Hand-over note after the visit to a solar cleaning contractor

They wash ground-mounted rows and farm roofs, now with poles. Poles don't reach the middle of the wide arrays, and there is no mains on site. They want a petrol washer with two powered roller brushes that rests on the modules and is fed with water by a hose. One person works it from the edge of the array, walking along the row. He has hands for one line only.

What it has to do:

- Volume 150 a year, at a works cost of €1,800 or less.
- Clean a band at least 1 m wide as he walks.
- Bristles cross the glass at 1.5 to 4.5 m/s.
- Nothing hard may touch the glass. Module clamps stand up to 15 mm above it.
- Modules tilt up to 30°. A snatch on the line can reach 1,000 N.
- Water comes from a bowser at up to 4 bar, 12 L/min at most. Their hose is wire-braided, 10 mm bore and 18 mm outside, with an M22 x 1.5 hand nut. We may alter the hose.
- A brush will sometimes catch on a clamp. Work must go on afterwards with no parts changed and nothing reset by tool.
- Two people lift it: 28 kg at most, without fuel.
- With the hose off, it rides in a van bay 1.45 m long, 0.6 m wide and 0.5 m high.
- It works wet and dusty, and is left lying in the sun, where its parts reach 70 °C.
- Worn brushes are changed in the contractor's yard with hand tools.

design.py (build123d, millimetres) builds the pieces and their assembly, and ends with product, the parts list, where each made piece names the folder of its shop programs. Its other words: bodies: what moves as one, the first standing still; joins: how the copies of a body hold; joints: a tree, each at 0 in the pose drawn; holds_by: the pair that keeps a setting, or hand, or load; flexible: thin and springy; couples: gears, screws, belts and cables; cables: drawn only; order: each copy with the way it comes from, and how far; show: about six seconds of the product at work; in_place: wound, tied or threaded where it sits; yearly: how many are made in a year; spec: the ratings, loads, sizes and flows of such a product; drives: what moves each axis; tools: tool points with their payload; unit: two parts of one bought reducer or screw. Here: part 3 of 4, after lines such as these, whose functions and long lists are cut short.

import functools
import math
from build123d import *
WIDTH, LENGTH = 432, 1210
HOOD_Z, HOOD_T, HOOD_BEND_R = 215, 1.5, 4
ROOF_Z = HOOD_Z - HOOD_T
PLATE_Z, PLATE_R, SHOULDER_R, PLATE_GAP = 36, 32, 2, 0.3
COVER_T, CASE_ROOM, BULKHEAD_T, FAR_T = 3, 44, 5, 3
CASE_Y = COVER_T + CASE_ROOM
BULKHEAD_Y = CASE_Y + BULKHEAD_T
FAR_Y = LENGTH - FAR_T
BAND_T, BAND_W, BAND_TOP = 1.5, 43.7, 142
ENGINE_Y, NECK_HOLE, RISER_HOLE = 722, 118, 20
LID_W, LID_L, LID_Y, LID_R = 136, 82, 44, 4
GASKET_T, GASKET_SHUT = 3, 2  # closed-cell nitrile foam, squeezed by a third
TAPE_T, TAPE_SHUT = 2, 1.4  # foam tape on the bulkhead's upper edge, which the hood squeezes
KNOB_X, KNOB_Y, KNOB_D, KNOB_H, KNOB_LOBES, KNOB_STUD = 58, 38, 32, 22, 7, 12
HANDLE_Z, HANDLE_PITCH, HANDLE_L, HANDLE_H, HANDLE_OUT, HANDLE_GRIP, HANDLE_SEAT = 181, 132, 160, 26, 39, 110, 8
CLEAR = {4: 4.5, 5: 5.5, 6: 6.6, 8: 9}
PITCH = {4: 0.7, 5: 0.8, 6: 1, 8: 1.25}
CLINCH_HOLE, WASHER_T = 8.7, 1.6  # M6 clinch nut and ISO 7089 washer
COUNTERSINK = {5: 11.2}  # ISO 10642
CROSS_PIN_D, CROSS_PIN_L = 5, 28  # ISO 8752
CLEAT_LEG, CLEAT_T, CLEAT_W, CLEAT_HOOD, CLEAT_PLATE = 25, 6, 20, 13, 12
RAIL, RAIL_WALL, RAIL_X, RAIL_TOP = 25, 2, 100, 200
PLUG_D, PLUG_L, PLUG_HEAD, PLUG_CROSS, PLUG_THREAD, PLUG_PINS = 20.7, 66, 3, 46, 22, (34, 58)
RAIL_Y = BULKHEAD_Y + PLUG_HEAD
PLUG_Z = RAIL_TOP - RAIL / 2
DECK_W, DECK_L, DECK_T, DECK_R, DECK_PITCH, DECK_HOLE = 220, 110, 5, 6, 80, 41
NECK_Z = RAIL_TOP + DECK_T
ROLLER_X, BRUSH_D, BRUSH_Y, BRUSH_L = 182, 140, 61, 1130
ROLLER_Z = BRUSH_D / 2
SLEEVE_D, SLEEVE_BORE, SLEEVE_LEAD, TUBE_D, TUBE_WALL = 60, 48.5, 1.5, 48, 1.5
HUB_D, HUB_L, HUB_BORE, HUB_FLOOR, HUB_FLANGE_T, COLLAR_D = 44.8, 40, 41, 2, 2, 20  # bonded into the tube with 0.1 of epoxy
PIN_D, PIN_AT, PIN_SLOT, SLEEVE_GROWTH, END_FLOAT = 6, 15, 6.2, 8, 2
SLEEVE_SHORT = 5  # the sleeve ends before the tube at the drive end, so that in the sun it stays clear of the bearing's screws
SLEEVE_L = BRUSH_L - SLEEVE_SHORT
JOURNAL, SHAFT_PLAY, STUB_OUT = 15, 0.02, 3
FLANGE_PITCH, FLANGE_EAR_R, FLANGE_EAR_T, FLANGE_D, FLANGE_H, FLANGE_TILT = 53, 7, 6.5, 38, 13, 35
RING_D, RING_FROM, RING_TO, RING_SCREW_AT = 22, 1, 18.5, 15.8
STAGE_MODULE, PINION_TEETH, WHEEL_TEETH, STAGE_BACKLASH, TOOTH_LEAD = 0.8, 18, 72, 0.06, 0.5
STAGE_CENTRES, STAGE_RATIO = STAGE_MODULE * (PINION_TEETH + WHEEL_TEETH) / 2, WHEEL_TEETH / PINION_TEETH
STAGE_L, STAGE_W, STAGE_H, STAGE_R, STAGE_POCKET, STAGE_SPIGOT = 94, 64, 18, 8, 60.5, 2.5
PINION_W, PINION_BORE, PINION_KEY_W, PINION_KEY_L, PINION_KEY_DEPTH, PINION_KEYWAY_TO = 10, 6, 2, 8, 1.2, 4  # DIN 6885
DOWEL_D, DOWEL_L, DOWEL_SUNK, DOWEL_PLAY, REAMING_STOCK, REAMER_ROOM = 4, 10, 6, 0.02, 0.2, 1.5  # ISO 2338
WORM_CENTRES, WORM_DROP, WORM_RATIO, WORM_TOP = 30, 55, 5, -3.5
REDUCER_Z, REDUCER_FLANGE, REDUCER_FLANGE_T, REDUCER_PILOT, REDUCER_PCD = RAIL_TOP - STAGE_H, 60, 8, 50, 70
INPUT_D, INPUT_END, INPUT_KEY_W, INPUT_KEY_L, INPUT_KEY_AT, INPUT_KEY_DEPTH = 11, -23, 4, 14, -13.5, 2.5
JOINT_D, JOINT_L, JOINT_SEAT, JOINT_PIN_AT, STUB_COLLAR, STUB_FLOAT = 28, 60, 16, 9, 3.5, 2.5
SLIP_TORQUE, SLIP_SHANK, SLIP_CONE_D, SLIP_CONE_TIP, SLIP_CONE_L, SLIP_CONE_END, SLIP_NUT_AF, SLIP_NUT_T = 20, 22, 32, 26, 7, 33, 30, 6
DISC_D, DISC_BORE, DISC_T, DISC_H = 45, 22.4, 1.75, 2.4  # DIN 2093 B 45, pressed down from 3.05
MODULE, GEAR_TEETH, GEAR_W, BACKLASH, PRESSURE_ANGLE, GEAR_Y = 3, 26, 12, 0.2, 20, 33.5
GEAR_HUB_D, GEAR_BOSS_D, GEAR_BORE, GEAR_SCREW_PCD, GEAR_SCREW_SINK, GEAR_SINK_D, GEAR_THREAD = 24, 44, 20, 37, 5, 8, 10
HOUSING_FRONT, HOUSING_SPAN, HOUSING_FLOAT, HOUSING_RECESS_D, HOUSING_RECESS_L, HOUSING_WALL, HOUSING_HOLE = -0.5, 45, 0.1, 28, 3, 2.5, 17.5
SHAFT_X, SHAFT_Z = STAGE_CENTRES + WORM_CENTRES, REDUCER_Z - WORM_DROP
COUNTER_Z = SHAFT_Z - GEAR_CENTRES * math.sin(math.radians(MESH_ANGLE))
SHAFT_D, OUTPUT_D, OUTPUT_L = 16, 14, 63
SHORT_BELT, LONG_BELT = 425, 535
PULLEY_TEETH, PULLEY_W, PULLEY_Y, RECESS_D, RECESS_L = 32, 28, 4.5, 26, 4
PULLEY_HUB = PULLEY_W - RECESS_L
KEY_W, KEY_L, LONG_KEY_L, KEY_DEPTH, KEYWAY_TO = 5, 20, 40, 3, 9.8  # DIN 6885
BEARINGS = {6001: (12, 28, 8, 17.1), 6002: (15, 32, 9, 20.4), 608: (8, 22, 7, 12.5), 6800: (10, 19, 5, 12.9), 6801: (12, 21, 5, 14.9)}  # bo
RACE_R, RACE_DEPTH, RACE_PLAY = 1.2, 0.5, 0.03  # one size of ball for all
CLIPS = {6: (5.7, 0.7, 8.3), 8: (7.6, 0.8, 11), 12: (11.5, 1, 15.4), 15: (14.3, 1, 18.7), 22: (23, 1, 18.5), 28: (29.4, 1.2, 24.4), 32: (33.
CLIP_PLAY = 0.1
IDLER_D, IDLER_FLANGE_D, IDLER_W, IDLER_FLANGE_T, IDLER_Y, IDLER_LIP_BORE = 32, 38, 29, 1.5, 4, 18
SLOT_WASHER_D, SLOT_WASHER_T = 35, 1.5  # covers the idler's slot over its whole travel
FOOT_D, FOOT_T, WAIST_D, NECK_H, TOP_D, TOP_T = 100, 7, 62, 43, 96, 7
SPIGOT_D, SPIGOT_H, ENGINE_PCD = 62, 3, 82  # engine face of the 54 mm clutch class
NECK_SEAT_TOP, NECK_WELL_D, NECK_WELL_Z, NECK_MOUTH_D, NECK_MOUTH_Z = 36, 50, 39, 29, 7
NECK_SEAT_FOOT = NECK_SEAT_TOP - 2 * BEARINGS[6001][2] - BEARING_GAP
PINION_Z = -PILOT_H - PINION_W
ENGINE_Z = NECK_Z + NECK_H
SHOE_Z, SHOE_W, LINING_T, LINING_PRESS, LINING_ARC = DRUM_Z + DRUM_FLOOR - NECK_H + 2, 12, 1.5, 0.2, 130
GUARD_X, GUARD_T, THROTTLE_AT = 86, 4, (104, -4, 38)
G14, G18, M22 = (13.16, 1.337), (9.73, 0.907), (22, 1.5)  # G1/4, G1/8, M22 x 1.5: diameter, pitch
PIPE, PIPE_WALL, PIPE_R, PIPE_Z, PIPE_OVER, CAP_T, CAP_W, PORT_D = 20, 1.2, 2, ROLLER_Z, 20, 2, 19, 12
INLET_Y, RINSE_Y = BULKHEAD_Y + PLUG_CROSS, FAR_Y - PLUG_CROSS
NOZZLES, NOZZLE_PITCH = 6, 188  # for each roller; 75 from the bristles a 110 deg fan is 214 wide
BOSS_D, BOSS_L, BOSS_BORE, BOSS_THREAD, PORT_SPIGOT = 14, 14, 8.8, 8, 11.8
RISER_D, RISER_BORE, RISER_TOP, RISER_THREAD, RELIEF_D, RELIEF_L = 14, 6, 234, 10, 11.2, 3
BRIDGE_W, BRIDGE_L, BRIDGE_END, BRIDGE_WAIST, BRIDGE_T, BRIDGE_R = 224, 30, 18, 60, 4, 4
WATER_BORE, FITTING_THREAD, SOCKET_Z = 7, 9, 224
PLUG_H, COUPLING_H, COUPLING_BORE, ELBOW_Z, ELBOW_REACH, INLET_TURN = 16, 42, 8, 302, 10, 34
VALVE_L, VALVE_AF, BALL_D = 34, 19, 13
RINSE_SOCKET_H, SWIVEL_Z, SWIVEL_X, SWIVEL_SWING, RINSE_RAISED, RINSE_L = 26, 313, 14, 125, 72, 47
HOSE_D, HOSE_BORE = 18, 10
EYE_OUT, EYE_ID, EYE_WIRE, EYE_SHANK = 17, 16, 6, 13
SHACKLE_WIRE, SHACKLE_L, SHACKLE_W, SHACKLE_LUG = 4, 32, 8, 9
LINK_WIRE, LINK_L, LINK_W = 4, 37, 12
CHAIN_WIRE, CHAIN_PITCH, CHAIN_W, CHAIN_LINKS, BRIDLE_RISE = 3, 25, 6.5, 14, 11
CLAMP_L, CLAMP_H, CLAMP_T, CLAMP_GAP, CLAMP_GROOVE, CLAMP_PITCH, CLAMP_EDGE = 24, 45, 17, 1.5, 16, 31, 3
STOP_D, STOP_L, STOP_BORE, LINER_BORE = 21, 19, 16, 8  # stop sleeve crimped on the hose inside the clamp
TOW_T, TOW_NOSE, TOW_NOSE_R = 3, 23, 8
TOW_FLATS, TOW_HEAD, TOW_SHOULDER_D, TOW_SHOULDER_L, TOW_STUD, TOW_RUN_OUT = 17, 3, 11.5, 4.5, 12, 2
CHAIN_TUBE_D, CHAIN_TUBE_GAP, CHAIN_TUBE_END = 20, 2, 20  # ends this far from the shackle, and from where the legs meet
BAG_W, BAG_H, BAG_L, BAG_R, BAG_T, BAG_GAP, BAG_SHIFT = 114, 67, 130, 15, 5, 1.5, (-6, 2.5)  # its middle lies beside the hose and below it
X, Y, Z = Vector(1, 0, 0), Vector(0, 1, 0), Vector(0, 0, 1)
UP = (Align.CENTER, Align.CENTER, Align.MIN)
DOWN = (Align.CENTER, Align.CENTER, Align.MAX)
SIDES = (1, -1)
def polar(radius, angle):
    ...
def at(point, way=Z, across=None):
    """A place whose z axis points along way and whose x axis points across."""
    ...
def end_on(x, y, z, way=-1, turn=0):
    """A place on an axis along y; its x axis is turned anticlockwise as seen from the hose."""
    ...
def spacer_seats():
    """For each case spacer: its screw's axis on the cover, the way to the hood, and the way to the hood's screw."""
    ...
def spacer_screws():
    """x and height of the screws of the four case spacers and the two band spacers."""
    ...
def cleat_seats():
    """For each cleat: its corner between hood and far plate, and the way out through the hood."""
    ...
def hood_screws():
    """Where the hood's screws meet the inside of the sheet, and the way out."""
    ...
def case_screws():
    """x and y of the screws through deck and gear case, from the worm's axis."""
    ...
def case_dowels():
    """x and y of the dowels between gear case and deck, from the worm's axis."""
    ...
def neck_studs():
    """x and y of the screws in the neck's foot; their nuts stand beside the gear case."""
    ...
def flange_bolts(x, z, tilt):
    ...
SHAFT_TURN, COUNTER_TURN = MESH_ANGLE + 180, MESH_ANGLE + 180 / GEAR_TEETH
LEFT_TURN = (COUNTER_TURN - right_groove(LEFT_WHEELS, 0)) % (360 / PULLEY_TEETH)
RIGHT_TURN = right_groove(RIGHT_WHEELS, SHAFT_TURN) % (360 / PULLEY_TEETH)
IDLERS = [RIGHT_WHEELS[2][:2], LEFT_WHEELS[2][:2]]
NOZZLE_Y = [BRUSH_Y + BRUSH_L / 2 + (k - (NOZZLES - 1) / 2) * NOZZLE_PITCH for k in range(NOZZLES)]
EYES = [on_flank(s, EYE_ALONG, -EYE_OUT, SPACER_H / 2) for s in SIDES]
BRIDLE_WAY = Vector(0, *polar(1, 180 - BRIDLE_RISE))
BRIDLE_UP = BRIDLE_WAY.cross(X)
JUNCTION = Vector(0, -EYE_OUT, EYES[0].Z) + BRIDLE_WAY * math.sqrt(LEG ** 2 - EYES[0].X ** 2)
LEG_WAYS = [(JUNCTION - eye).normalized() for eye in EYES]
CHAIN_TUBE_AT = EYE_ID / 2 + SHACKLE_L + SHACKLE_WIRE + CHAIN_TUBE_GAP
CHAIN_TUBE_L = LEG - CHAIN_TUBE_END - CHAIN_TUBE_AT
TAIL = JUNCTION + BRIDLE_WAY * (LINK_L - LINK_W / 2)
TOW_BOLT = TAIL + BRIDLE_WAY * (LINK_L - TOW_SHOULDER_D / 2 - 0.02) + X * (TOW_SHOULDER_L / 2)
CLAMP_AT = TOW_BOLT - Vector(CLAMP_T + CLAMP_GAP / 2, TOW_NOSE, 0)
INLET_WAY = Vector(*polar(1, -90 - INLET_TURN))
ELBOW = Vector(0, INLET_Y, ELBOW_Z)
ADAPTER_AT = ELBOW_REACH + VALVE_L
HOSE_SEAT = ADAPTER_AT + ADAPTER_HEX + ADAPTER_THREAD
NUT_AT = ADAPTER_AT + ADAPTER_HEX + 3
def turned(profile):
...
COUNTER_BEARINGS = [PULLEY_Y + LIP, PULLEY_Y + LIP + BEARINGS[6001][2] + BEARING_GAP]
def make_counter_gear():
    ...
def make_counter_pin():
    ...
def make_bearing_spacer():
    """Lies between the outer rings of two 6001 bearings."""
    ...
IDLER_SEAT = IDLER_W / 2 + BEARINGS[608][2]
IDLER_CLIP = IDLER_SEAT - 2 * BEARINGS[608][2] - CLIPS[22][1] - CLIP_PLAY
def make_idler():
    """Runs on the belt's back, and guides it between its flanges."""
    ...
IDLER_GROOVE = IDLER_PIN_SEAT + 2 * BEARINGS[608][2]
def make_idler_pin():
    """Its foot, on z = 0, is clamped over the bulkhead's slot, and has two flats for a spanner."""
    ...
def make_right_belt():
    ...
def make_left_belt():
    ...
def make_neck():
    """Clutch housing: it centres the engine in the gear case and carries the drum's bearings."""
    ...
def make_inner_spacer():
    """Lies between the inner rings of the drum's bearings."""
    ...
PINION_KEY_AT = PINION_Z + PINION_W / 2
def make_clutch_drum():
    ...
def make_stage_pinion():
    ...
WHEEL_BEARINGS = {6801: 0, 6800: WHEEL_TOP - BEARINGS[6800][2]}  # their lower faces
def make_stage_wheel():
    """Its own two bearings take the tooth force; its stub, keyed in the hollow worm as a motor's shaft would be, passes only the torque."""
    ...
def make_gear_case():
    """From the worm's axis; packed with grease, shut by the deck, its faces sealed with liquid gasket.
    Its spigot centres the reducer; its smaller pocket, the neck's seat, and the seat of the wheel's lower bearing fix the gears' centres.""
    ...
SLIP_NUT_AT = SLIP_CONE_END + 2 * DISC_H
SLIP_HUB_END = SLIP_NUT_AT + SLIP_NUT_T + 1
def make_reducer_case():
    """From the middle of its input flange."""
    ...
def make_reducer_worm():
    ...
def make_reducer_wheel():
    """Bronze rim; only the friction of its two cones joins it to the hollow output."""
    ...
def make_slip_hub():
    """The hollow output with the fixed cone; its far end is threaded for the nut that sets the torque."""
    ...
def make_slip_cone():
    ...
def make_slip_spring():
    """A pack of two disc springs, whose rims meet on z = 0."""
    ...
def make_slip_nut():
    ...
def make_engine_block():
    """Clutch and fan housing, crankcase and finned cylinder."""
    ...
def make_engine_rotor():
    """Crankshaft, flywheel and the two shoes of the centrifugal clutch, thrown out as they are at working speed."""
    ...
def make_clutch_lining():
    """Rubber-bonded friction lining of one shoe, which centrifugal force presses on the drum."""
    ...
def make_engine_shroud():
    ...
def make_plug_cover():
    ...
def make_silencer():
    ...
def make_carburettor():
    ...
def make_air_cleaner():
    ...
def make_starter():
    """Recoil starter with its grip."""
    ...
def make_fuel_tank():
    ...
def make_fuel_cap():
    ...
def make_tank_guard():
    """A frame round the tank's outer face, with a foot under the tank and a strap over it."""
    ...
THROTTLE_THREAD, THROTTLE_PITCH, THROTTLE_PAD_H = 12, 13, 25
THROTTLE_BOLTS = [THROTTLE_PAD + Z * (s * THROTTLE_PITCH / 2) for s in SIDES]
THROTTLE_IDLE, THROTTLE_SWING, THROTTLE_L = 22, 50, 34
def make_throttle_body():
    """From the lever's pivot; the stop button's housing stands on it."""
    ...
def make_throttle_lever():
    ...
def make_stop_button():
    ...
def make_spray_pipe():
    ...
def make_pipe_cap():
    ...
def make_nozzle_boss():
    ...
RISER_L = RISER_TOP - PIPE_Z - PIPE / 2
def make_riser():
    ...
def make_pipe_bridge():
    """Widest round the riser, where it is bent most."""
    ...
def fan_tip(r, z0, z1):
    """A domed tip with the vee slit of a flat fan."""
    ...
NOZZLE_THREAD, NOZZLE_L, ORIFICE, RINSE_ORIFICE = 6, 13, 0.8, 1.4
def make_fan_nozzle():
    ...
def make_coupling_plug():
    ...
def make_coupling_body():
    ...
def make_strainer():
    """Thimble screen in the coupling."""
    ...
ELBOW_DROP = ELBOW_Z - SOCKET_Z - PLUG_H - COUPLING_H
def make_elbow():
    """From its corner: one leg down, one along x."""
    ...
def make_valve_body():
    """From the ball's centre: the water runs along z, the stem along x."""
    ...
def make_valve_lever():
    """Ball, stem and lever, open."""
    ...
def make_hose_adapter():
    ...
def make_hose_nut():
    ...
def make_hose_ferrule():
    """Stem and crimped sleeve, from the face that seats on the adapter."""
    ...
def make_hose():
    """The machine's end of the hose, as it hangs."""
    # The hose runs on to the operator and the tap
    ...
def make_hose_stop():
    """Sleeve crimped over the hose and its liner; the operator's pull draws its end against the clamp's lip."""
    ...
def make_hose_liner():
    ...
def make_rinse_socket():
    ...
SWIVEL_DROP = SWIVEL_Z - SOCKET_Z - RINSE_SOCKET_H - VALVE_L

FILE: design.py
def make_swivel_post():
    """From the swivel's axis, which runs along x; the arm turns on its hollow pin."""
    low, end = -SWIVEL_DROP - FITTING_THREAD, SWIVEL_X + 7
    with BuildPart() as post:
        Box(15, 15, 16)
        fillet(post.edges(), 4)
        add(hexagon(14, -SWIVEL_DROP, -7))
        add(rod(G14[0], (0, 0, -SWIVEL_DROP), (0, 0, low)))
        add(rod(9, (0, 0, 0), (end, 0, 0)))
        add(rod(13, (end, 0, 0), (end + 2, 0, 0)))
        add(rod(WATER_BORE, (0, 0, 3), (0, 0, low)), mode=Mode.SUBTRACT)
        add(rod(4.5, (0, 0, 0), (SWIVEL_X + 3, 0, 0)), mode=Mode.SUBTRACT)
        add(rod(4, (SWIVEL_X, -5, 0), (SWIVEL_X, 5, 0)), mode=Mode.SUBTRACT)
    return post.part


def make_swivel_arm():
    """Turns about x and points along z."""
    with BuildPart() as arm:
        add(rod(17, (-6.45, 0, 0), (6.95, 0, 0)))
        Cylinder(6, 22, align=UP)
        add(rod(9.06, (-7, 0, 0), (7, 0, 0)), mode=Mode.SUBTRACT)
        add(rod(12.5, (-3, 0, 0), (3, 0, 0)), mode=Mode.SUBTRACT)
        Cylinder(2.5, 22, align=UP, mode=Mode.SUBTRACT)
    return arm.part


def make_swivel_nut():
    with BuildPart() as nut:
        add(hexagon(18, 22, 33))
        add(turned([(0, 33), (8, 33), (6, 38), (0, 38)]))
        Hole(2.5)
    return nut.part


def make_rinse_tip():
    with BuildPart() as tip:
        add(fan_tip(5, 38, RINSE_L))
        add(turned([(0, 38), (2.5, 38), (RINSE_ORIFICE / 2, 43), (RINSE_ORIFICE / 2, RINSE_L), (0, RINSE_L)]), mode=Mode.SUBTRACT)
    return tip.part


# ---------------------------------------------------------------- bridle

def make_eye_bolt():
    """Its ring lies in the xz plane."""
    with BuildPart() as eye:
        with Locations((0, 0, EYE_OUT)):
            Torus((EYE_ID + EYE_WIRE) / 2, EYE_WIRE / 2, rotation=(90, 0, 0))
        add(turned([(0, -EYE_SHANK), (2.4, -EYE_SHANK), (3, 0.6 - EYE_SHANK), (3, 0), (7, 0), (7, 3), (4.5, 6.5), (0, 6.5)]))
    return eye.part


def make_shackle():
    """Long D shackle in the xz plane; its opening runs from the pin's face, at z = 0, to the bow."""
    leg, r = (SHACKLE_W + SHACKLE_WIRE) / 2, SHACKLE_WIRE / 2
    with BuildPart() as shackle:
        with BuildLine(Plane.XZ) as bow:
            Line((leg, 0), (leg, SHACKLE_L - SHACKLE_W / 2))
            ThreePointArc((leg, SHACKLE_L - SHACKLE_W / 2), (0, SHACKLE_L + r), (-leg, SHACKLE_L - SHACKLE_W / 2))
            Line((-leg, SHACKLE_L - SHACKLE_W / 2), (-leg, 0))
        with BuildSketch():
            with Locations((leg, 0)):
                Circle(r)
        sweep(path=bow.wire())
        for s in SIDES:
            add(rod(SHACKLE_LUG, (s * (leg - r - 0.1), 0, -r), (s * (leg + r + 0.1), 0, -r)))
        add(rod(SHACKLE_WIRE, (-2 * leg, 0, -r), (2 * leg, 0, -r)), mode=Mode.SUBTRACT)
    return shackle.part


SHACKLE_OVER = SHACKLE_W / 2 + SHACKLE_WIRE + 0.1


def make_shackle_pin():
    with BuildPart() as pin:
        Cylinder(SHACKLE_WIRE / 2, 2 * SHACKLE_OVER, align=DOWN)
        Cylinder(3.5, 1.5, align=UP)
        with BuildSketch(Plane.XZ):
            with Locations((0, 4.5)):
                Circle(3.8)
                Circle(1, mode=Mode.SUBTRACT)
        extrude(amount=1.2, both=True)
    return pin.part


def make_bridle_chain():
    """Two legs of long-link chain on a middle link, and a tail link; taut, each link seated in the next."""
    seat = 0.15
    link, large = oval_ring(CHAIN_WIRE, CHAIN_PITCH - 2 * seat, CHAIN_W), oval_ring(LINK_WIRE, LINK_L - 2 * seat, LINK_W)
    with BuildPart() as chain:
        for eye, way in zip(EYES, LEG_WAYS):
            starts = [EYE_ID / 2 + SHACKLE_L + k * CHAIN_PITCH for k in range(CHAIN_LINKS)]
            with Locations(*[at(eye + way * start, way, BRIDLE_UP if k % 2 else way.cross(BRIDLE_UP)) for k, start in enumerate(starts)]):
                add(link)
        with Locations(at(JUNCTION - BRIDLE_WAY * (LINK_W / 2), BRIDLE_WAY, X), at(TAIL + BRIDLE_WAY * 2 * seat, BRIDLE_WAY, BRIDLE_UP)):
            add(large)
    return chain.part


def make_chain_tube():
    """Stretched over one leg of the chain, so that no steel lies on the glass."""
    return make_washer(CHAIN_W + 2 * CHAIN_WIRE - 0.2, CHAIN_TUBE_D, CHAIN_TUBE_L)


def make_clamp_bag():
    """Its floor, on z = 0, grips the hose behind the clamp; its mouth takes in the hose and the ends of the chain's tubes."""
    with BuildPart() as bag:
        with BuildSketch():
            with Locations(BAG_SHIFT):
                RectangleRounded(BAG_W, BAG_H, BAG_R)
        extrude(amount=BAG_L)
        with BuildSketch(Plane.XY.offset(BAG_T)):
            with Locations(BAG_SHIFT):
                RectangleRounded(BAG_W - 2 * BAG_T, BAG_H - 2 * BAG_T, BAG_R - BAG_T)
        extrude(amount=BAG_L, mode=Mode.SUBTRACT)
        Hole(HOSE_D / 2 - 0.2)
    return bag.part


def make_clamp_half():
    """The hose runs along x, over the face z = CLAMP_T; the screws squeeze the stop sleeve in the wider part of the groove, behind a lip."""
    with BuildPart() as half:
        with BuildSketch():
            RectangleRounded(CLAMP_L, CLAMP_H, CLAMP_EDGE)
            with GridLocations(0, CLAMP_PITCH, 1, 2):
                Circle(CLEAR[6] / 2, mode=Mode.SUBTRACT)
        extrude(amount=CLAMP_T)
        add(rod(CLAMP_GROOVE, (-CLAMP_L, 0, CLAMP_T + CLAMP_GAP / 2), (CLAMP_L, 0, CLAMP_T + CLAMP_GAP / 2)), mode=Mode.SUBTRACT)
        add(rod(STOP_D, (CLAMP_L / 2 - STOP_L, 0, CLAMP_T + CLAMP_GAP / 2), (CLAMP_L, 0, CLAMP_T + CLAMP_GAP / 2)), mode=Mode.SUBTRACT)
    return half.part


def make_tow_plate():
    """Lies on one half of the clamp; the bridle is pinned to its nose."""
    with BuildPart() as plate:
        with BuildSketch() as outline:
            nose, rear, side = TOW_NOSE + TOW_NOSE_R, -CLAMP_L / 2, CLAMP_H / 2
            Polygon((rear, -side), (-rear, -side), (nose, -TOW_NOSE_R), (nose, TOW_NOSE_R), (-rear, side), (rear, side), align=None)
            fillet([v for v in outline.vertices() if v.X > 0], TOW_NOSE_R)
            fillet([v for v in outline.vertices() if v.X < 0], CLAMP_EDGE)
            with GridLocations(0, CLAMP_PITCH, 1, 2):
                Circle(CLEAR[6] / 2, mode=Mode.SUBTRACT)
            with Locations((TOW_NOSE, 0)):
                Circle(CLEAR[6] / 2, mode=Mode.SUBTRACT)
        extrude(amount=TOW_T)
    return plate.part


def tow_pin_outside():
    return [(6 / 2 - 0.6, TOW_STUD), (6 / 2, TOW_STUD - 0.6), (6 / 2, 0), (TOW_SHOULDER_D / 2, 0), (TOW_SHOULDER_D / 2, -TOW_SHOULDER_L)]


def make_tow_pin():
    """The bridle's tail link swivels on its shoulder, which a lock nut draws against the tow plate at z = 0."""
    with BuildPart() as pin:
        with BuildSketch(Plane.XY.offset(-TOW_SHOULDER_L)):
            RegularPolygon(TOW_FLATS / 2, 6, major_radius=False)
        extrude(amount=-TOW_HEAD)
        add(turned([(0, TOW_STUD), *tow_pin_outside(), (0, -TOW_SHOULDER_L)]))
    return pin.part


# ---------------------------------------------------------------- standard parts

def socket_screw(head, d, length, key, deep):
    """A head of (radius, z) on a shank, with a hexagon socket."""
    top = head[-1][1]
    with BuildPart() as screw:
        add(turned([(0, -length), (d / 2 - 0.6, -length), (d / 2, 0.6 - length), (d / 2, 0), *head, (0, top)]))
        with BuildSketch(Plane.XY.offset(top)):
            RegularPolygon(key / 2, 6, major_radius=False)
        extrude(amount=-deep, mode=Mode.SUBTRACT)
    return screw.part


@functools.cache
def make_button_screw(d, length):
    across, high, key = {5: (9.5, 2.75, 3), 6: (10.5, 3.3, 4), 8: (14, 4.4, 5)}[d]
    return socket_screw([(across / 2 * r, high * z) for r, z in ((1, 0), (1, 0.15), (0.9, 0.4), (0.72, 0.73), (0.48, 1))], d, length, key, high * 0.6)


@functools.cache
def make_cap_screw(d, length):
    across, key = {4: (7, 3), 5: (8.5, 4), 6: (10, 5)}[d]
    return socket_screw([(across / 2, 0), (across / 2, d * 0.9), (across * 0.45, d)], d, length, key, d * 0.55)


@functools.cache
def make_set_screw(d, length):
    return socket_screw([(d / 2 - 0.01, 0)], d, length, d / 2, 2)


@functools.cache
def make_countersunk_screw(d, length):
    """The top of its head is on z = 0."""
    across, (key, deep) = COUNTERSINK[d], {5: (3, 2.2)}[d]
    with BuildPart() as screw:
        add(turned([(0, -length), (d * 0.4, -length), (d / 2, d * 0.1 - length), (d / 2, (d - across) / 2), (across / 2, 0), (0, 0)]))
        with BuildSketch():
            RegularPolygon(key / 2, 6, major_radius=False)
        extrude(amount=-deep, mode=Mode.SUBTRACT)
    return screw.part


@functools.cache
def make_spring_pin(d, length):
    """Its middle is on z = 0."""
    bore, end = d * 0.3, length / 2
    with BuildPart() as pin:
        add(turned([(bore, -end), (d / 2 - 0.4, -end), (d / 2, 1 - end), (d / 2, end - 1), (d / 2 - 0.4, end), (bore, end)]))
        Box(d, 0.8, length, align=(Align.MIN, Align.CENTER, Align.CENTER), mode=Mode.SUBTRACT)
    return pin.part


def make_dowel():
    with BuildPart() as pin:
        Cylinder(DOWEL_D / 2, DOWEL_L, align=UP)
        chamfer(pin.edges().filter_by(GeomType.CIRCLE), 0.4)
    return pin.part


@functools.cache
def make_lock_nut(d):
    flats, metal, high = {5: (8, 4.7, 6.2), 6: (10, 5.2, 7)}[d]
    with BuildPart() as nut:
        add(hexagon(flats, 0, metal))
        add(turned([(0, metal), (flats * 0.47, metal), (flats * 0.4, high), (0, high)]))
        Hole(d / 2)
    return nut.part


def make_washer(bore, across, thick):
    return turned([(bore / 2, 0), (across / 2, 0), (across / 2, thick), (bore / 2, thick)])


def make_clinch_nut():
    return turned([(3, -0.9), (CLINCH_HOLE / 2, -0.9), (CLINCH_HOLE / 2, 0), (5.5, 0), (5.5, 4), (3, 4)])


def ball_track(number, play=0):
    """The ring that the balls sweep; they run in the inner ring's groove, and so hold the two rings together."""
    _, _, width, shoulder = BEARINGS[number]
    return Pos(Z=width / 2) * Solid.make_torus(shoulder / 2 + RACE_R - RACE_DEPTH, RACE_R - play)


def make_inner_ring(number):
    bore, _, width, shoulder = BEARINGS[number]
    with BuildPart() as ring:
        add(turned([(bore / 2, 0), (shoulder / 2, 0), (shoulder / 2, width), (bore / 2, width)]))
        add(ball_track(number), mode=Mode.SUBTRACT)
    return ring.part


def make_outer_ring(number):
    """With balls and seals."""
    _, outside, width, shoulder = BEARINGS[number]
    r, land = shoulder / 2 + RACE_PLAY, outside / 2 - 2.5
    with BuildPart() as ring:
        add(turned([(r, 0.3), (land, 0.3), (land, 0), (outside / 2, 0), (outside / 2, width), (land, width), (land, width - 0.3), (r, width - 0.3)]))
        add(ball_track(number, RACE_PLAY))
    return ring.part


def make_circlip(size):
    groove, thick, edge = CLIPS[size]
    with BuildPart() as clip:
        add(turned([(groove / 2, 0), (edge / 2, 0), (edge / 2, thick), (groove / 2, thick)]))
        Box(size, size / 5, 2 * thick, align=(Align.MIN, Align.CENTER, Align.MIN), mode=Mode.SUBTRACT)
    return clip.part


# ---------------------------------------------------------------- places

ROLLERS = [(ROLLER_X, RIGHT_TURN), (-ROLLER_X, LEFT_TURN)]
ENGINE, NECK = at((0, ENGINE_Y, ENGINE_Z)), at((0, ENGINE_Y, NECK_Z))
DECK, REDUCER = at((0, ENGINE_Y, RAIL_TOP)), at((STAGE_CENTRES, ENGINE_Y, REDUCER_Z))
WORM_SHAFT = REDUCER * Rot(Z=180 / WHEEL_TEETH)  # a gap of the wheel faces a tooth of the pinion
THROTTLE = Vector(0, ENGINE_Y, ENGINE_Z) + Vector(THROTTLE_AT)
LINE_SHAFT, SHAFT_JOINT, OUTPUT_STUB = (end_on(SHAFT_X, y, SHAFT_Z, 1, SHAFT_TURN) for y in (PULLEY_Y, JOINT_Y, STUB_Y))
HOUSING, REDUCER_OUTPUT = end_on(SHAFT_X, BULKHEAD_Y, SHAFT_Z, 1), end_on(SHAFT_X, ENGINE_Y, SHAFT_Z, 1, SHAFT_TURN)
COUNTER_GEAR = end_on(0, GEAR_Y, COUNTER_Z, 1, COUNTER_TURN)
DRIVE_HUBS = [end_on(x, BRUSH_Y, ROLLER_Z, -1, turn) for x, turn in ROLLERS]
PULLEYS = [end_on(x, PULLEY_Y, ROLLER_Z, 1, turn) for x, turn in ROLLERS] + [LINE_SHAFT]
# Flange bearings: x, mounting face, height, the way they face, tilt of the flange, turn of the shaft
FLANGES = [(x, y, ROLLER_Z, way, math.copysign(FLANGE_TILT, x), turn) for y, way in ((CASE_Y, -1), (LENGTH, 1)) for x, turn in ROLLERS]
RINGS = [end_on(x, y, z, way, turn) for x, y, z, way, _, turn in FLANGES]
FLANGE_SCREWS = [end_on(bx, y + way * FLANGE_EAR_T, bz, way) for x, y, z, way, tilt, _ in FLANGES for bx, bz in flange_bolts(x, z, tilt)]
BIG_BEARINGS = [NECK * Pos(Z=NECK_SEAT_TOP - BEARINGS[6001][2]), NECK * Pos(Z=NECK_SEAT_FOOT)] + [end_on(0, y, COUNTER_Z, 1) for y in COUNTER_BEARINGS]
SMALL_BEARINGS = [end_on(x, IDLER_Y + IDLER_SEAT - k * BEARINGS[608][2], z) for x, z in IDLERS for k in (0, 1)]
RAIL_PLUGS = [(s * RAIL_X, y, way) for y, way in ((BULKHEAD_Y, -1), (FAR_Y, 1)) for s in SIDES]
NOZZLE_PORTS = [at((s * PIPE / 2, y, PIPE_Z), X * s, Y) for s in SIDES for y in NOZZLE_Y]
HOSE_STOP = end_on(CLAMP_AT.X, CLAMP_AT.Y + CLAMP_L / 2 - STOP_L, CLAMP_AT.Z, 1)
DECK_BOLTS = [(sx * RAIL_X, ENGINE_Y + sy * DECK_PITCH / 2) for sx in SIDES for sy in SIDES]
HANDLE_BOLTS = [(s * HANDLE_PITCH / 2, y, way, t) for y, way, t in ((0, -1, COVER_T), (LENGTH, 1, FAR_T)) for s in SIDES]
CLAMP_BOLTS = [CLAMP_AT + Z * (s * CLAMP_PITCH / 2) for s in SIDES]
CLAMP_FACE = X * (CLAMP_T + CLAMP_GAP / 2)
SHACKLES = [at(eye + way * (EYE_ID / 2), way, way.cross(Y) * -s) for eye, way, s in zip(EYES, LEG_WAYS, SIDES)]

VALVES = [ELBOW + INLET_WAY * (ELBOW_REACH + VALVE_L / 2), Vector(0, RINSE_Y, SOCKET_Z + RINSE_SOCKET_H + VALVE_L / 2)]
SWIVEL = at((SWIVEL_X, RINSE_Y, SWIVEL_Z), (0, *polar(1, RINSE_RAISED)), X)


def in_line(distance):
    return at(ELBOW + INLET_WAY * distance, INLET_WAY, Z)


def radial(place, radius, angle, z):
    """On a shaft's place: a place so far out, its z axis outward and its x axis along the shaft."""
    return place * at((*polar(radius, angle), z), (*polar(1, angle), 0), Z)


if __name__ == "__main__":
    rail, plug, spacer, cleat, handle, knob = make_rail(), make_rail_plug(), make_case_spacer(), make_hood_cleat(), make_handle(), make_knob()
    brush, tube, drive_hub, idle_hub = make_brush(), make_roller_tube(), make_drive_hub(), make_idle_hub()
    pin, splash, flange, ring = make_spring_pin(PIN_D, SLEEVE_D), make_splash_ring(COLLAR_D), make_bearing_flange(), make_bearing_ring()
    pulley, idler, idler_pin, bearing_spacer = make_pulley(), make_idler(), make_idler_pin(), make_bearing_spacer()
    key, long_key, cross_pin = make_key(KEY_W, KEY_L), make_key(KEY_W, LONG_KEY_L), make_spring_pin(CROSS_PIN_D, CROSS_PIN_L)
    inner, outer = ({number: make(number) for number in BEARINGS} for make in (make_inner_ring, make_outer_ring))
    clip = {size: make_circlip(size) for size in CLIPS}
    cap, boss, riser, bridge, nozzle = make_pipe_cap(), make_nozzle_boss(), make_riser(), make_pipe_bridge(), make_fan_nozzle()
    valve, lever, eye, shackle, shackle_pin, clamp = make_valve_body(), make_valve_lever(), make_eye_bolt(), make_shackle(), make_shackle_pin(), make_clamp_half()
    band_spacer, slot_washer, dowel = make_band_spacer(), make_washer(6.4, SLOT_WASHER_D, SLOT_WASHER_T), make_dowel()
    washer, clinch, sleeve, lining = make_washer(6.4, 12, WASHER_T), make_clinch_nut(), make_crush_sleeve(), make_clutch_lining()
    chain_tube = make_chain_tube()
    assembly = Compound(children=[
        *[at((s * RAIL_X, RAIL_Y, PLUG_Z)) * rail for s in SIDES],  # Rail
        *[end_on(x, y, PLUG_Z, way) * plug for x, y, way in RAIL_PLUGS],  # Rail plug
        *[at((x, y - way * depth, PLUG_Z), X) * cross_pin for x, y, way in RAIL_PLUGS for depth in PLUG_PINS],  # Cross pin
        *[end_on(s * RAIL_X, y, PLUG_Z, way) * make_button_screw(8, 20) for y, way in ((CASE_Y, -1), (LENGTH, 1)) for s in SIDES],  # Rail screw
        DECK * make_deck(),  # Deck-1
        *[at((x, y, RAIL_TOP - RAIL)) * sleeve for x, y in DECK_BOLTS],  # Crush sleeve
        *[at((x, y, NECK_Z)) * make_button_screw(6, 40) for x, y in DECK_BOLTS],  # Deck bolt
        *[at((x, y, RAIL_TOP - RAIL), -Z) * washer for x, y in DECK_BOLTS],  # Washer
        *[end_on(x, BULKHEAD_Y, z, 1) * slot_washer for x, z in IDLERS],  # Slot washer
        end_on(0, BULKHEAD_Y, COUNTER_Z, 1) * make_washer(6.4, 18, WASHER_T),  # Wide washer-1
        *[at(p - CLAMP_FACE, -X) * washer for p in CLAMP_BOLTS],  # Washer
        *[at((x, y, RAIL_TOP - RAIL - WASHER_T), -Z) * make_lock_nut(6) for x, y in DECK_BOLTS],  # Lock nut
        *[end_on(x, y - way * t, HANDLE_Z, -way) * make_lock_nut(6) for x, y, way, t in HANDLE_BOLTS],  # Lock nut
        *[end_on(x, FAR_Y, z) * make_lock_nut(6) for x, z in roller_bolts()],  # Lock nut
        *[at(p - CLAMP_FACE - X * WASHER_T, -X) * make_lock_nut(6) for p in CLAMP_BOLTS],  # Lock nut
        at(TOW_BOLT + X * TOW_T, X) * make_lock_nut(6),  # Lock nut-15
        end_on(0, BULKHEAD_Y, 0) * make_bulkhead(),  # Bulkhead-1
        at((0, CASE_Y, ROOF_Z)) * make_bulkhead_tape(),  # Bulkhead tape-1
        end_on(0, LENGTH, 0) * make_far_plate(),  # Far plate-1
        end_on(0, COVER_T, 0) * make_case_cover(),  # Case cover-1
        at((0, COVER_T + BAND_W / 2, PLATE_Z)) * make_case_band(),  # Case band-1
        *[at(p, Y, aside) * spacer for p, _, aside in spacer_seats()],  # Case spacer
        *[end_on(x, COVER_T, z, 1) * band_spacer for x, z in spacer_screws()[4:]],  # Band spacer
        *[end_on(x, BULKHEAD_Y, z, 1) * make_button_screw(6, 16) for x, z in spacer_screws()],  # Bulkhead screw
        *[end_on(x, BULKHEAD_Y + SLOT_WASHER_T, z, 1) * make_button_screw(6, 16) for x, z in IDLERS],  # Bulkhead screw
        end_on(0, BULKHEAD_Y + WASHER_T, COUNTER_Z, 1) * make_button_screw(6, 12),  # Cover screw-1
        *[end_on(x, 0, z) * make_button_screw(6, 12) for x, z in spacer_screws()[:2] + spacer_screws()[4:]],  # Cover screw
        end_on(0, 0, COUNTER_Z) * make_button_screw(6, 12),  # Cover screw-6
        *[at(p, Y.cross(out), -Y) * cleat for p, out in cleat_seats()],  # Hood cleat
        at((0, 0, ROOF_Z)) * make_hood(),  # Hood-1
        *[at(p + out * HOOD_T, out) * make_button_screw(5, 10) for p, out in hood_screws()],  # Sheet screw
        *[at(p - out * CLEAT_PLATE + Y * FAR_T, Y) * make_button_screw(5, 10) for p, out in cleat_seats()],  # Sheet screw
        *[at((s * KNOB_X, KNOB_Y, ROOF_Z), -Z) * clinch for s in SIDES],  # Clinch nut
        at((0, LID_Y, HOOD_Z + (GASKET_SHUT - GASKET_T) / 2)) * make_lid_gasket(),  # Lid gasket-1
        at((0, LID_Y, HOOD_Z + GASKET_SHUT)) * make_lid(),  # Lid-1
        *[at((s * KNOB_X, KNOB_Y, HOOD_Z + GASKET_SHUT + HOOD_T)) * knob for s in SIDES],  # Star knob
        *[end_on(0, y, HANDLE_Z, way) * handle for y, way in ((0, -1), (LENGTH, 1))],  # Handle
        *[end_on(x, y + way * HANDLE_SEAT, HANDLE_Z, way) * make_cap_screw(6, 20) for x, y, way, _ in HANDLE_BOLTS],  # Cap screw
        *[place * make_cap_screw(6, 20) for place in FLANGE_SCREWS[4:]],  # Cap screw
        *[NECK * Pos(x, y, FOOT_T) * make_cap_screw(5, 20) for x, y in neck_studs()],  # Neck screw
        *[DECK * at((x, y, 0), -Z) * make_lock_nut(5) for x, y in neck_studs()],  # Neck nut
        *[at((s * RAIL_X, y, RAIL_TOP - RAIL - BRIDGE_T), -Z) * make_cap_screw(6, 20) for y in (INLET_Y, RINSE_Y) for s in SIDES],  # Cap screw

        *[end_on(x, BRUSH_Y + SLEEVE_SHORT, ROLLER_Z, 1, turn) * brush for x, turn in ROLLERS],  # Brush
        *[end_on(x, BRUSH_Y, ROLLER_Z, 1, turn) * tube for x, turn in ROLLERS],  # Roller tube
        *[place * drive_hub for place in DRIVE_HUBS],  # Drive hub
        *[end_on(x, BRUSH_Y + BRUSH_L, ROLLER_Z, 1, turn) * idle_hub for x, turn in ROLLERS],  # Idle hub
        *[radial(place, 0, 0, -z) * pin for place in DRIVE_HUBS for z in (PIN_AT, BRUSH_L - PIN_AT)],  # Spring pin
        *[end_on(x, y, ROLLER_Z, way) * splash for x, _ in ROLLERS for y, way in ((BULKHEAD_Y, 1), (FAR_Y, -1))],  # Splash ring
        *[end_on(x, y, z, way, tilt) * flange for x, y, z, way, tilt, _ in FLANGES],  # Bearing flange
        *[place * ring for place in RINGS],  # Bearing ring
        *[radial(place, JOURNAL / 2 + 4, a, RING_SCREW_AT) * make_set_screw(4, 4) for place in RINGS for a in RING_SCREWS],  # Ring set screw
        *[place * make_cap_screw(6, 16) for place in FLANGE_SCREWS[:4]],  # Flange screw
        *[end_on(x, BULKHEAD_Y, z, 1) * clinch for x, z in roller_bolts()],  # Clinch nut

        HOUSING * make_shaft_housing(),  # Shaft housing-1
        *[end_on(x, CASE_Y, z) * make_countersunk_screw(5, 12) for x, z in shaft_bolts()],  # Bearing screw
        *[HOUSING * Pos(Z=z) * inner[6002] for z in HOUSING_BEARINGS],  # Inner ring 6002
        *[HOUSING * Pos(Z=z) * outer[6002] for z in HOUSING_BEARINGS],  # Outer ring 6002
        HOUSING * Pos(Z=HOUSING_FRONT - CLIPS[32][1]) * clip[32],  # Circlip 32-1
        HOUSING * Pos(Z=HOUSING_L) * make_splash_ring(SHAFT_D),  # Housing seal-1
        LINE_SHAFT * Pos(Z=SHAFT_GROOVE) * clip[15],  # Circlip 15-1
        LINE_SHAFT * Pos(Z=SHAFT_SEAT + BEARINGS[6002][2]) * make_shaft_spacer(),  # Shaft spacer-1
        LINE_SHAFT * Pos(Z=SHAFT_SEAT - GEAR_SPACER_L) * make_gear_spacer(),  # Gear spacer-1
        LINE_SHAFT * make_line_shaft(),  # Line shaft-1
        OUTPUT_STUB * make_output_stub(),  # Output stub-1
        SHAFT_JOINT * make_shaft_joint(),  # Shaft joint-1
        SHAFT_JOINT * make_joint_gaiter(),  # Joint gaiter-1
        radial(LINE_SHAFT, 0, 0, SHAFT_PIN_AT) * cross_pin,  # Cross pin-9
        radial(OUTPUT_STUB, 0, 0, STUB_PIN_AT) * cross_pin,  # Cross pin-10
        *[radial(place, JOURNAL / 2 - KEY_DEPTH, 0, PULLEY_HUB / 2) * key for place in PULLEYS[:2]],  # Key
        *[radial(place, d / 2 - KEY_DEPTH, 0, z) * long_key for place, d, z in ((LINE_SHAFT, JOURNAL, SHAFT_KEY_AT), (OUTPUT_STUB, OUTPUT_D, STUB_KEY_AT))],  # Long key
        *[place * pulley for place in PULLEYS],  # Pulley
        *[radial(place, JOURNAL / 2 + 12, 90, PULLEY_HUB / 2) * make_set_screw(5, 12) for place in PULLEYS],  # Pulley set screw
        end_on(SHAFT_X, GEAR_Y, SHAFT_Z, 1, SHAFT_TURN) * make_drive_gear(),  # Drive gear-1
        COUNTER_GEAR * make_counter_gear(),  # Counter gear-1
        end_on(0, PULLEY_Y, COUNTER_Z, 1, COUNTER_TURN) * make_counter_pulley(),  # Counter pulley-1
        *[COUNTER_GEAR * Pos(*polar(GEAR_SCREW_PCD / 2, 90 * k), GEAR_W - GEAR_SCREW_SINK) * make_cap_screw(4, 16) for k in range(4)],  # Gear screw
        end_on(0, COVER_T, COUNTER_Z, 1) * make_counter_pin(),  # Counter pin-1
        *[place * inner[6001] for place in BIG_BEARINGS],  # Inner ring 6001
        *[place * outer[6001] for place in BIG_BEARINGS],  # Outer ring 6001
        BIG_BEARINGS[1] * Pos(Z=BEARINGS[6001][2]) * make_inner_spacer(),  # Inner spacer-1
        *[place * Pos(Z=BEARINGS[6001][2]) * bearing_spacer for place in BIG_BEARINGS[1:3]],  # Bearing spacer
        *[place * Pos(Z=-CLIPS[12][1]) * clip[12] for place in BIG_BEARINGS[1:3]],  # Circlip 12
        BIG_BEARINGS[1] * Pos(Z=-CLIPS[28][1]) * clip[28],  # Circlip 28-1
        *[end_on(x, IDLER_Y, z, 1) * idler for x, z in IDLERS],  # Idler
        *[end_on(x, CASE_Y, z) * idler_pin for x, z in IDLERS],  # Idler pin
        *[place * inner[608] for place in SMALL_BEARINGS],  # Inner ring 608
        *[place * outer[608] for place in SMALL_BEARINGS],  # Outer ring 608
        *[end_on(x, CASE_Y - IDLER_GROOVE, z) * clip[8] for x, z in IDLERS],  # Circlip 8
        *[end_on(x, IDLER_Y + IDLER_CLIP + CLIP_PLAY, z, 1) * clip[22] for x, z in IDLERS],  # Circlip 22
        end_on(0, PULLEY_Y + PULLEY_W / 2, 0) * make_right_belt(),  # Right belt-1
        end_on(0, PULLEY_Y + PULLEY_W / 2, 0) * make_left_belt(),  # Left belt-1

        REDUCER * make_reducer_case(),  # Reducer case-1
        WORM_SHAFT * make_reducer_worm(),  # Reducer worm-1
        REDUCER_OUTPUT * make_reducer_wheel(),  # Reducer wheel-1
        REDUCER_OUTPUT * make_slip_hub(),  # Slip hub-1
        REDUCER_OUTPUT * make_slip_cone(),  # Slip cone-1
        REDUCER_OUTPUT * Pos(Z=SLIP_CONE_END + DISC_H) * make_slip_spring(),  # Slip spring-1
        REDUCER_OUTPUT * Pos(Z=SLIP_NUT_AT) * make_slip_nut(),  # Slip nut-1
        NECK * make_neck(),  # Neck-1
        NECK * make_clutch_drum(),  # Clutch drum-1
        NECK * Pos(Z=PINION_Z) * make_stage_pinion(),  # Stage pinion-1
        radial(NECK, PINION_BORE / 2 - PINION_KEY_DEPTH, 0, PINION_KEY_AT) * make_key(PINION_KEY_W, PINION_KEY_L),  # Pinion key-1
        NECK * Pos(Z=PINION_Z - CLIPS[PINION_BORE][1]) * clip[PINION_BORE],  # Circlip 6-1
        WORM_SHAFT * make_stage_wheel(),  # Stage wheel-1
        radial(WORM_SHAFT, INPUT_D / 2 - INPUT_KEY_DEPTH, 0, INPUT_KEY_AT) * make_key(INPUT_KEY_W, INPUT_KEY_L),  # Input key-1
        REDUCER * Pos(Z=WHEEL_BEARINGS[6801]) * inner[6801],  # Inner ring 6801-1
        REDUCER * Pos(Z=WHEEL_BEARINGS[6801]) * outer[6801],  # Outer ring 6801-1
        REDUCER * Pos(Z=WHEEL_BEARINGS[6800]) * inner[6800],  # Inner ring 6800-1
        REDUCER * Pos(Z=WHEEL_BEARINGS[6800]) * outer[6800],  # Outer ring 6800-1
        REDUCER * make_gear_case(),  # Gear case-1
        *[REDUCER * Pos(x, y, STAGE_H - DOWEL_SUNK) * dowel for x, y in case_dowels()],  # Dowel
        *[REDUCER * Pos(x, y, STAGE_H + DECK_T) * make_countersunk_screw(5, 30) for x, y in case_screws()],  # Case screw
        *[NECK * at((*polar(ENGINE_PCD / 2, 45 + 90 * k), NECK_H - TOP_T), -Z) * make_cap_screw(6, 16) for k in range(4)],  # Engine bolt
        ENGINE * make_engine_block(),  # Engine block-1
        ENGINE * make_engine_rotor(),  # Engine rotor-1
        *[ENGINE * Rot(Z=90 * s - LINING_ARC / 2) * lining for s in SIDES],  # Clutch lining
        ENGINE * make_engine_shroud(),  # Engine shroud-1
        ENGINE * make_plug_cover(),  # Plug cover-1
        ENGINE * make_silencer(),  # Silencer-1
        ENGINE * make_carburettor(),  # Carburettor-1
        ENGINE * make_air_cleaner(),  # Air cleaner-1
        ENGINE * make_starter(),  # Recoil starter-1
        ENGINE * make_fuel_tank(),  # Fuel tank-1
        ENGINE * make_fuel_cap(),  # Fuel cap-1
        ENGINE * make_tank_guard(),  # Tank guard-1
        at(THROTTLE) * make_throttle_body(),  # Throttle body-1
        at(THROTTLE) * Rot(0, THROTTLE_IDLE, 0) * make_throttle_lever(),  # Throttle lever-1
        at(THROTTLE + Vector(0, -8, 22)) * make_stop_button(),  # Stop button-1
        *[ENGINE * at(p + X * 4, X) * make_button_screw(5, 16) for p in THROTTLE_BOLTS],  # Throttle screw

        at((0, INLET_Y - PIPE_OVER, PIPE_Z)) * make_spray_pipe(),  # Spray pipe-1
        *[end_on(0, y + way * PIPE_OVER, PIPE_Z, way) * cap for y, way in ((INLET_Y, -1), (RINSE_Y, 1))],  # Pipe cap
        *[place * boss for place in NOZZLE_PORTS],  # Nozzle boss
        *[place * Pos(Z=BOSS_L) * nozzle for place in NOZZLE_PORTS],  # Fan nozzle
        *[at((0, y, PIPE_Z + PIPE / 2)) * riser for y in (INLET_Y, RINSE_Y)],  # Riser
        *[at((0, y, RAIL_TOP - RAIL - BRIDGE_T)) * bridge for y in (INLET_Y, RINSE_Y)],  # Pipe bridge
        at((0, INLET_Y, SOCKET_Z)) * make_coupling_plug(),  # Coupling plug-1
        at((0, INLET_Y, SOCKET_Z + PLUG_H)) * make_coupling_body(),  # Coupling body-1
        at(ELBOW - Z * (ELBOW_DROP + FITTING_THREAD + 1)) * make_strainer(),  # Strainer-1
        at(ELBOW, Z, INLET_WAY) * make_elbow(),  # Elbow-1
        *[place * valve for place in (at(VALVES[0], INLET_WAY, Z), at(VALVES[1], Z, Y))],  # Valve body
        *[place * lever for place in (at(VALVES[0], INLET_WAY, Z), at(VALVES[1], X, Y))],  # Valve lever
        in_line(ADAPTER_AT) * make_hose_adapter(),  # Hose adapter-1
        in_line(NUT_AT) * make_hose_nut(),  # Hose nut-1
        in_line(HOSE_SEAT) * make_hose_ferrule(),  # Hose ferrule-1
        make_hose(),  # Hose-1
        HOSE_STOP * make_hose_stop(),  # Hose stop-1
        HOSE_STOP * make_hose_liner(),  # Hose liner-1
        at((0, RINSE_Y, SOCKET_Z)) * make_rinse_socket(),  # Rinse socket-1
        at((0, RINSE_Y, SWIVEL_Z)) * make_swivel_post(),  # Swivel post-1
        SWIVEL * make_swivel_arm(),  # Swivel arm-1
        SWIVEL * make_swivel_nut(),  # Swivel nut-1
        SWIVEL * make_rinse_tip(),  # Rinse tip-1

        *[at(p + Y * EYE_OUT, -Y, Vector(way.X, 0, way.Z)) * eye for p, way in zip(EYES, LEG_WAYS)],  # Eye bolt
        *[place * shackle for place in SHACKLES],  # Shackle
        *[place * at((SHACKLE_OVER, 0, -SHACKLE_WIRE / 2), X) * shackle_pin for place in SHACKLES],  # Shackle pin
        make_bridle_chain(),  # Bridle chain-1
        *[at(eye + way * CHAIN_TUBE_AT, way) * chain_tube for eye, way in zip(EYES, LEG_WAYS)],  # Chain tube
        *[at(CLAMP_AT + CLAMP_FACE * s, X * -s, Y) * clamp for s in SIDES],  # Clamp half
        at(CLAMP_AT + CLAMP_FACE, X, Y) * make_tow_plate(),  # Tow plate-1
        *[at(p + CLAMP_FACE + X * TOW_T, X) * make_button_screw(6, 50) for p in CLAMP_BOLTS],  # Clamp screw
        at(TOW_BOLT, X) * make_tow_pin(),  # Tow pin-1
        end_on(CLAMP_AT.X, CLAMP_AT.Y - CLAMP_L / 2 - BAG_GAP - BAG_T, CLAMP_AT.Z, 1) * make_clamp_bag(),  # Clamp bag-1
    ])


# ---------------------------------------------------------------- product

def copies(name, *numbers):
    return [f"{name}-{n}" for n in numbers]


def put(names, way=None, travel=None):
    names = [names] if isinstance(names, str) else names
    return {"put": names} if way is None else {"put": names, "from": list(way), "travel": travel}


def put_along(names, *moves):
    return {"put": [names] if isinstance(names, str) else names, "path": [list(move) for move in moves]}


def group(name, *steps):
    return {"group": name, "steps": list(steps)}


def thread(male, size, start, end):
    d, pitch = size if isinstance(size, tuple) else (size, PITCH[size])
    return {"male": male, "d": d, "pitch": pitch, "from": list(start), "to": list(end)}


def axial(male, size, z0, z1):
    return thread(male, size, (0, 0, z0), (0, 0, z1))


def made(name, material, finish, **more):
    return {name: {"folder": name.lower().replace(" ", "_"), "material": material, "finish": finish, **more}}


def bought(name, what, finish=None, material=None, grams=None, **more):
    return {name: {"bought": what, **{k: v for k, v in (("finish", finish), ("material", material), ("grams", grams)) if v}, **more}}


def fastener(name, what, finish="stainless steel"):
    return bought(name, what, finish, "stainless steel 304")


def way_of(place):
    """Where a place's z axis points."""
    return Plane(place).z_dir


def on_engine(*point):
    return list(Vector(0, ENGINE_Y, ENGINE_Z) + Vector(*point))


def roller_copies(n):
    """All that turns with roller n: 1 right, 2 left."""
    return ([f"{name}-{n}" for name in ("Brush", "Roller tube", "Drive hub", "Idle hub", "Key", "Pulley", "Pulley set screw")] + copies("Spring pin", 2 * n - 1, 2 * n)
            + copies("Splash ring", 2 * n - 1, 2 * n) + copies("Bearing ring", n, n + 2) + copies("Ring set screw", 2 * n - 1, 2 * n, 2 * n + 3, 2 * n + 4))


def both_sides(name, travel):
    """The steps that put a piece in each of the spray pipe's side ports."""
    return [put(copies(name, *range(first, first + NOZZLES)), way, travel) for first, way in ((1, X), (NOZZLES + 1, -X))]


def bearing(number, n):
    return [f"Inner ring {number}-{n}", f"Outer ring {number}-{n}"]


def flange_bearing(n):
    return [f"Bearing flange-{n}", f"Bearing ring-{n}"]


SHEET, BAR, STAINLESS, TURNED_STAINLESS = "aluminium 5052-H32", "aluminium 6061-T6", "stainless steel 304", "stainless steel 303"
GEAR_STEEL = "case-hardening steel 16MnCr5"
ENGINE_UNIT = "petrol motor, 25 cc any-position engine, 0.72 kW at 7000 rpm, 1 N m, 10000 rpm running light, with 54 mm centrifugal clutch"
ENGINE_PARTS = [f"{name}-1" for name in ("Engine block", "Engine rotor", "Engine shroud", "Plug cover", "Silencer", "Carburettor", "Air cleaner", "Recoil starter", "Fuel tank", "Fuel cap", "Tank guard")] + copies("Clutch lining", 1, 2)
REDUCER_UNIT = f"worm reducer size 030, {WORM_RATIO}:1, left-hand worm, input to 2800 rpm, 60 square flange, oil-filled with lip seals, with built-in slip hub set to {SLIP_TORQUE} N m"
SLIP_PARTS = ["Reducer wheel-1", "Slip hub-1", "Slip cone-1", "Slip spring-1", "Slip nut-1"]
JOINT_UNIT = f"universal joint DIN 808 {OUTPUT_D} x {JOINT_D} x {JOINT_L}, stainless, cross-drilled, with gaiter"
FLANGE_UNIT = "self-aligning flange bearing KFL002, sealed stainless insert"
THROTTLE_UNIT = "friction throttle lever with stop button"
VALVE_UNIT = "mini ball valve G1/4, 20 bar"
HOSE_UNIT = "wire-braid pressure hose 10 x 18 with crimped M22 x 1.5 hand coupling and crimped stop sleeve"
COUPLING_UNIT = "quick coupling G1/4"
SWIVEL_UNIT = "swivel nozzle holder G1/4 with flat-fan tip, friction joint"
ENGINE_RPM, ENGINE_TORQUE, STAGE_EFFICIENCY, WORM_EFFICIENCY = 6500, 1.0, 0.97, 0.86
DRIVE_TORQUE = round(ENGINE_TORQUE * STAGE_RATIO * STAGE_EFFICIENCY * WORM_RATIO * WORM_EFFICIENCY, 1)
DRIVE_SPEED = ENGINE_RPM / STAGE_RATIO / WORM_RATIO * 6
JAM_TORQUE, TETHER_LOAD = round(1.1 * SLIP_TORQUE), 1000

product = {
    "name": "Petrol twin-roller solar panel washer",
    "yearly": 150,
    "pieces": {
        **made("Hood", SHEET, "#dfe6ec paint"),
        **made("Lid", SHEET, "#dfe6ec paint"),
        **made("Lid gasket", "foam", "black rubber"),
        **made("Case cover", SHEET, "aluminium"),
        **made("Case band", SHEET, "aluminium"),
        **made("Far plate", SHEET, "aluminium"),
        **made("Bulkhead", SHEET, "aluminium"),
        **made("Deck", SHEET, "aluminium"),
        **made("Case spacer", BAR, "aluminium"),
        **made("Band spacer", BAR, "aluminium"),
        **made("Hood cleat", BAR, "aluminium"),
        **made("Rail", BAR, "aluminium"),
        **made("Rail plug", BAR, "aluminium"),
        **made("Crush sleeve", BAR, "aluminium"),
        **made("Roller tube", BAR, "aluminium"),
        **made("Drive hub", TURNED_STAINLESS, "stainless steel"),
        **made("Idle hub", TURNED_STAINLESS, "stainless steel"),
        **made("Line shaft", TURNED_STAINLESS, "stainless steel"),
        **made("Pulley", BAR, "aluminium"),
        **made("Counter pulley", BAR, "aluminium"),

        **made("Drive gear", BAR, "aluminium"),
        **made("Counter gear", "PEEK", "#b8a07a plastic"),
        **made("Counter pin", TURNED_STAINLESS, "stainless steel"),
        **made("Bearing spacer", BAR, "aluminium"),
        **made("Idler", BAR, "aluminium"),
        **made("Idler pin", TURNED_STAINLESS, "stainless steel"),
        **made("Neck", BAR, "aluminium"),
        **made("Clutch drum", "steel C45", "blackened steel"),
        **made("Spray pipe", STAINLESS, "stainless steel"),
        **made("Pipe cap", STAINLESS, "stainless steel"),
        **made("Nozzle boss", STAINLESS, "stainless steel", threads=[axial(False, G18, BOSS_L, BOSS_L - BOSS_THREAD)]),
        **made("Riser", STAINLESS, "stainless steel", threads=[axial(True, G14, RISER_L, RISER_L - RISER_THREAD)]),
        **made("Pipe bridge", STAINLESS, "stainless steel"),
        **made("Clamp half", BAR, "aluminium"),
        **made("Tow plate", STAINLESS, "stainless steel"),
        **made("Tow pin", TURNED_STAINLESS, "stainless steel", threads=[axial(True, 6, TOW_STUD, TOW_RUN_OUT)]),
        **made("Gear case", BAR, "aluminium"),
        **made("Stage pinion", GEAR_STEEL, "steel"),
        **made("Stage wheel", GEAR_STEEL, "steel"),
        **made("Inner spacer", BAR, "aluminium"),
        **made("Output stub", TURNED_STAINLESS, "stainless steel"),
        **made("Shaft housing", BAR, "aluminium"),
        **made("Shaft spacer", BAR, "aluminium"),
        **made("Gear spacer", BAR, "aluminium"),

        **bought("Engine block", ENGINE_UNIT, "aluminium", "aluminium A380", 1150, threads=[thread(False, 6, (*polar(ENGINE_PCD / 2, 45 + 90 * k), 0), (*polar(ENGINE_PCD / 2, 45 + 90 * k), 13)) for k in range(4)]),
        **bought("Engine rotor", ENGINE_UNIT, "steel", "steel C45", 620),
        **bought("Clutch lining", ENGINE_UNIT, "#4a3b30 rubber", "rubber NBR", 2),
        **bought("Engine shroud", ENGINE_UNIT, "#b3172b plastic", "PA6-GF30", 170),
        **bought("Plug cover", ENGINE_UNIT, "black plastic", "PA6-GF30", 20),
        **bought("Silencer", ENGINE_UNIT, "blackened steel", "steel DC01", 220),
        **bought("Carburettor", ENGINE_UNIT, "aluminium", "aluminium A380", 110),
        **bought("Air cleaner", ENGINE_UNIT, "#26292d plastic", "PP", 90),
        **bought("Recoil starter", ENGINE_UNIT, "#26292d plastic", "PA6-GF30", 150),
        **bought("Fuel tank", ENGINE_UNIT, "white plastic", "HDPE", 120),
        **bought("Fuel cap", ENGINE_UNIT, "black plastic", "PA6", 15),
        **bought("Tank guard", ENGINE_UNIT, "black plastic", "PA6-GF30", 50, threads=[thread(False, 5, p, p - X * THROTTLE_THREAD) for p in THROTTLE_BOLTS]),
        **bought("Throttle body", THROTTLE_UNIT, "black plastic", "PA6-GF30", 25),
        **bought("Throttle lever", THROTTLE_UNIT, "black plastic", "PA6-GF30", 10),
        **bought("Stop button", THROTTLE_UNIT, "black plastic", "PA6", 2),
        **bought("Reducer case", REDUCER_UNIT, "aluminium", "aluminium A380", 720, threads=[thread(False, 5, (x, y, 0), (x, y, -REDUCER_FLANGE_T)) for x, y in case_screws()]),
        **bought("Reducer worm", REDUCER_UNIT, "steel", GEAR_STEEL, 130),
        **bought("Reducer wheel", REDUCER_UNIT, "bronze", "phosphor bronze", 130),
        **bought("Slip hub", REDUCER_UNIT, "stainless steel", "stainless steel 420", 220, threads=[axial(True, (SLIP_SHANK, 1), SLIP_HUB_END, SLIP_NUT_AT - DISC_H)]),
        **bought("Slip cone", REDUCER_UNIT, "stainless steel", "stainless steel 420", 40),
        **bought("Slip spring", REDUCER_UNIT, "stainless steel", "stainless spring steel 301", 34),
        **bought("Slip nut", REDUCER_UNIT, "stainless steel", STAINLESS, 19, threads=[axial(False, (SLIP_SHANK, 1), 0, SLIP_NUT_T)]),
        **bought("Shaft joint", JOINT_UNIT, "stainless steel", STAINLESS, 190),
        **bought("Joint gaiter", JOINT_UNIT, "black rubber", "rubber NBR", 5),
        **bought("Housing seal", f"V-ring seal VA-{SHAFT_D}", "black rubber", "rubber NBR", 2),
        **bought("Bulkhead tape", f"self-adhesive closed-cell nitrile foam tape {BULKHEAD_T} x {TAPE_T}", "black rubber", "foam", 1),
        # 1.0 kg of sleeve and 1.2 kg of fill: wet, each brush carries its 120 N at 9 to 15 of sink, with the plates over 20 clear of the glass
        **bought("Brush", f"roller brush {BRUSH_D} x {SLEEVE_L}, 200,000 filaments of 0.4 mm nylon 612 with flagged tips, on a PP sleeve", "#0a2fb0 plastic", "PA6", 2200),
        **bought("Spring pin", "spring pin ISO 8752 6 x 60", "stainless steel", "stainless spring steel 301", 8),
        **bought("Cross pin", f"spring pin ISO 8752 {CROSS_PIN_D} x {CROSS_PIN_L}", "stainless steel", "stainless spring steel 301"),
        **bought("Splash ring", "V-ring seal VA-20", "black rubber", "rubber NBR", 2),
        **bought("Bearing flange", FLANGE_UNIT, "stainless steel", STAINLESS, 65),
        **bought("Bearing ring", FLANGE_UNIT, "stainless steel", "stainless steel 420", 25, threads=[thread(False, 4, (*polar(RING_D / 2, a), RING_SCREW_AT), (*polar(JOURNAL / 2, a), RING_SCREW_AT)) for a in RING_SCREWS]),
        **bought("Right belt", f"toothed belt HTD {SHORT_BELT}-5M-25", "black rubber", "rubber CR", 40),
        **bought("Left belt", f"toothed belt HTD {LONG_BELT}-5M-25", "black rubber", "rubber CR", 51),
        **{f"{ring} ring {number}": {"bought": f"BEARING {number} 2RS C3", "finish": "stainless steel", "material": "stainless steel 420"} for ring in ("Inner", "Outer") for number in BEARINGS},
        **{f"Circlip {size}": {"bought": f"circlip DIN {471 + (size > 20)} {size} x {CLIPS[size][1]}", "finish": "stainless steel", "material": "stainless spring steel 301", "flexible": True} for size in CLIPS},
        **bought("Key", f"parallel key DIN 6885 A 5 x 5 x {KEY_L}", "stainless steel", "stainless steel 316"),
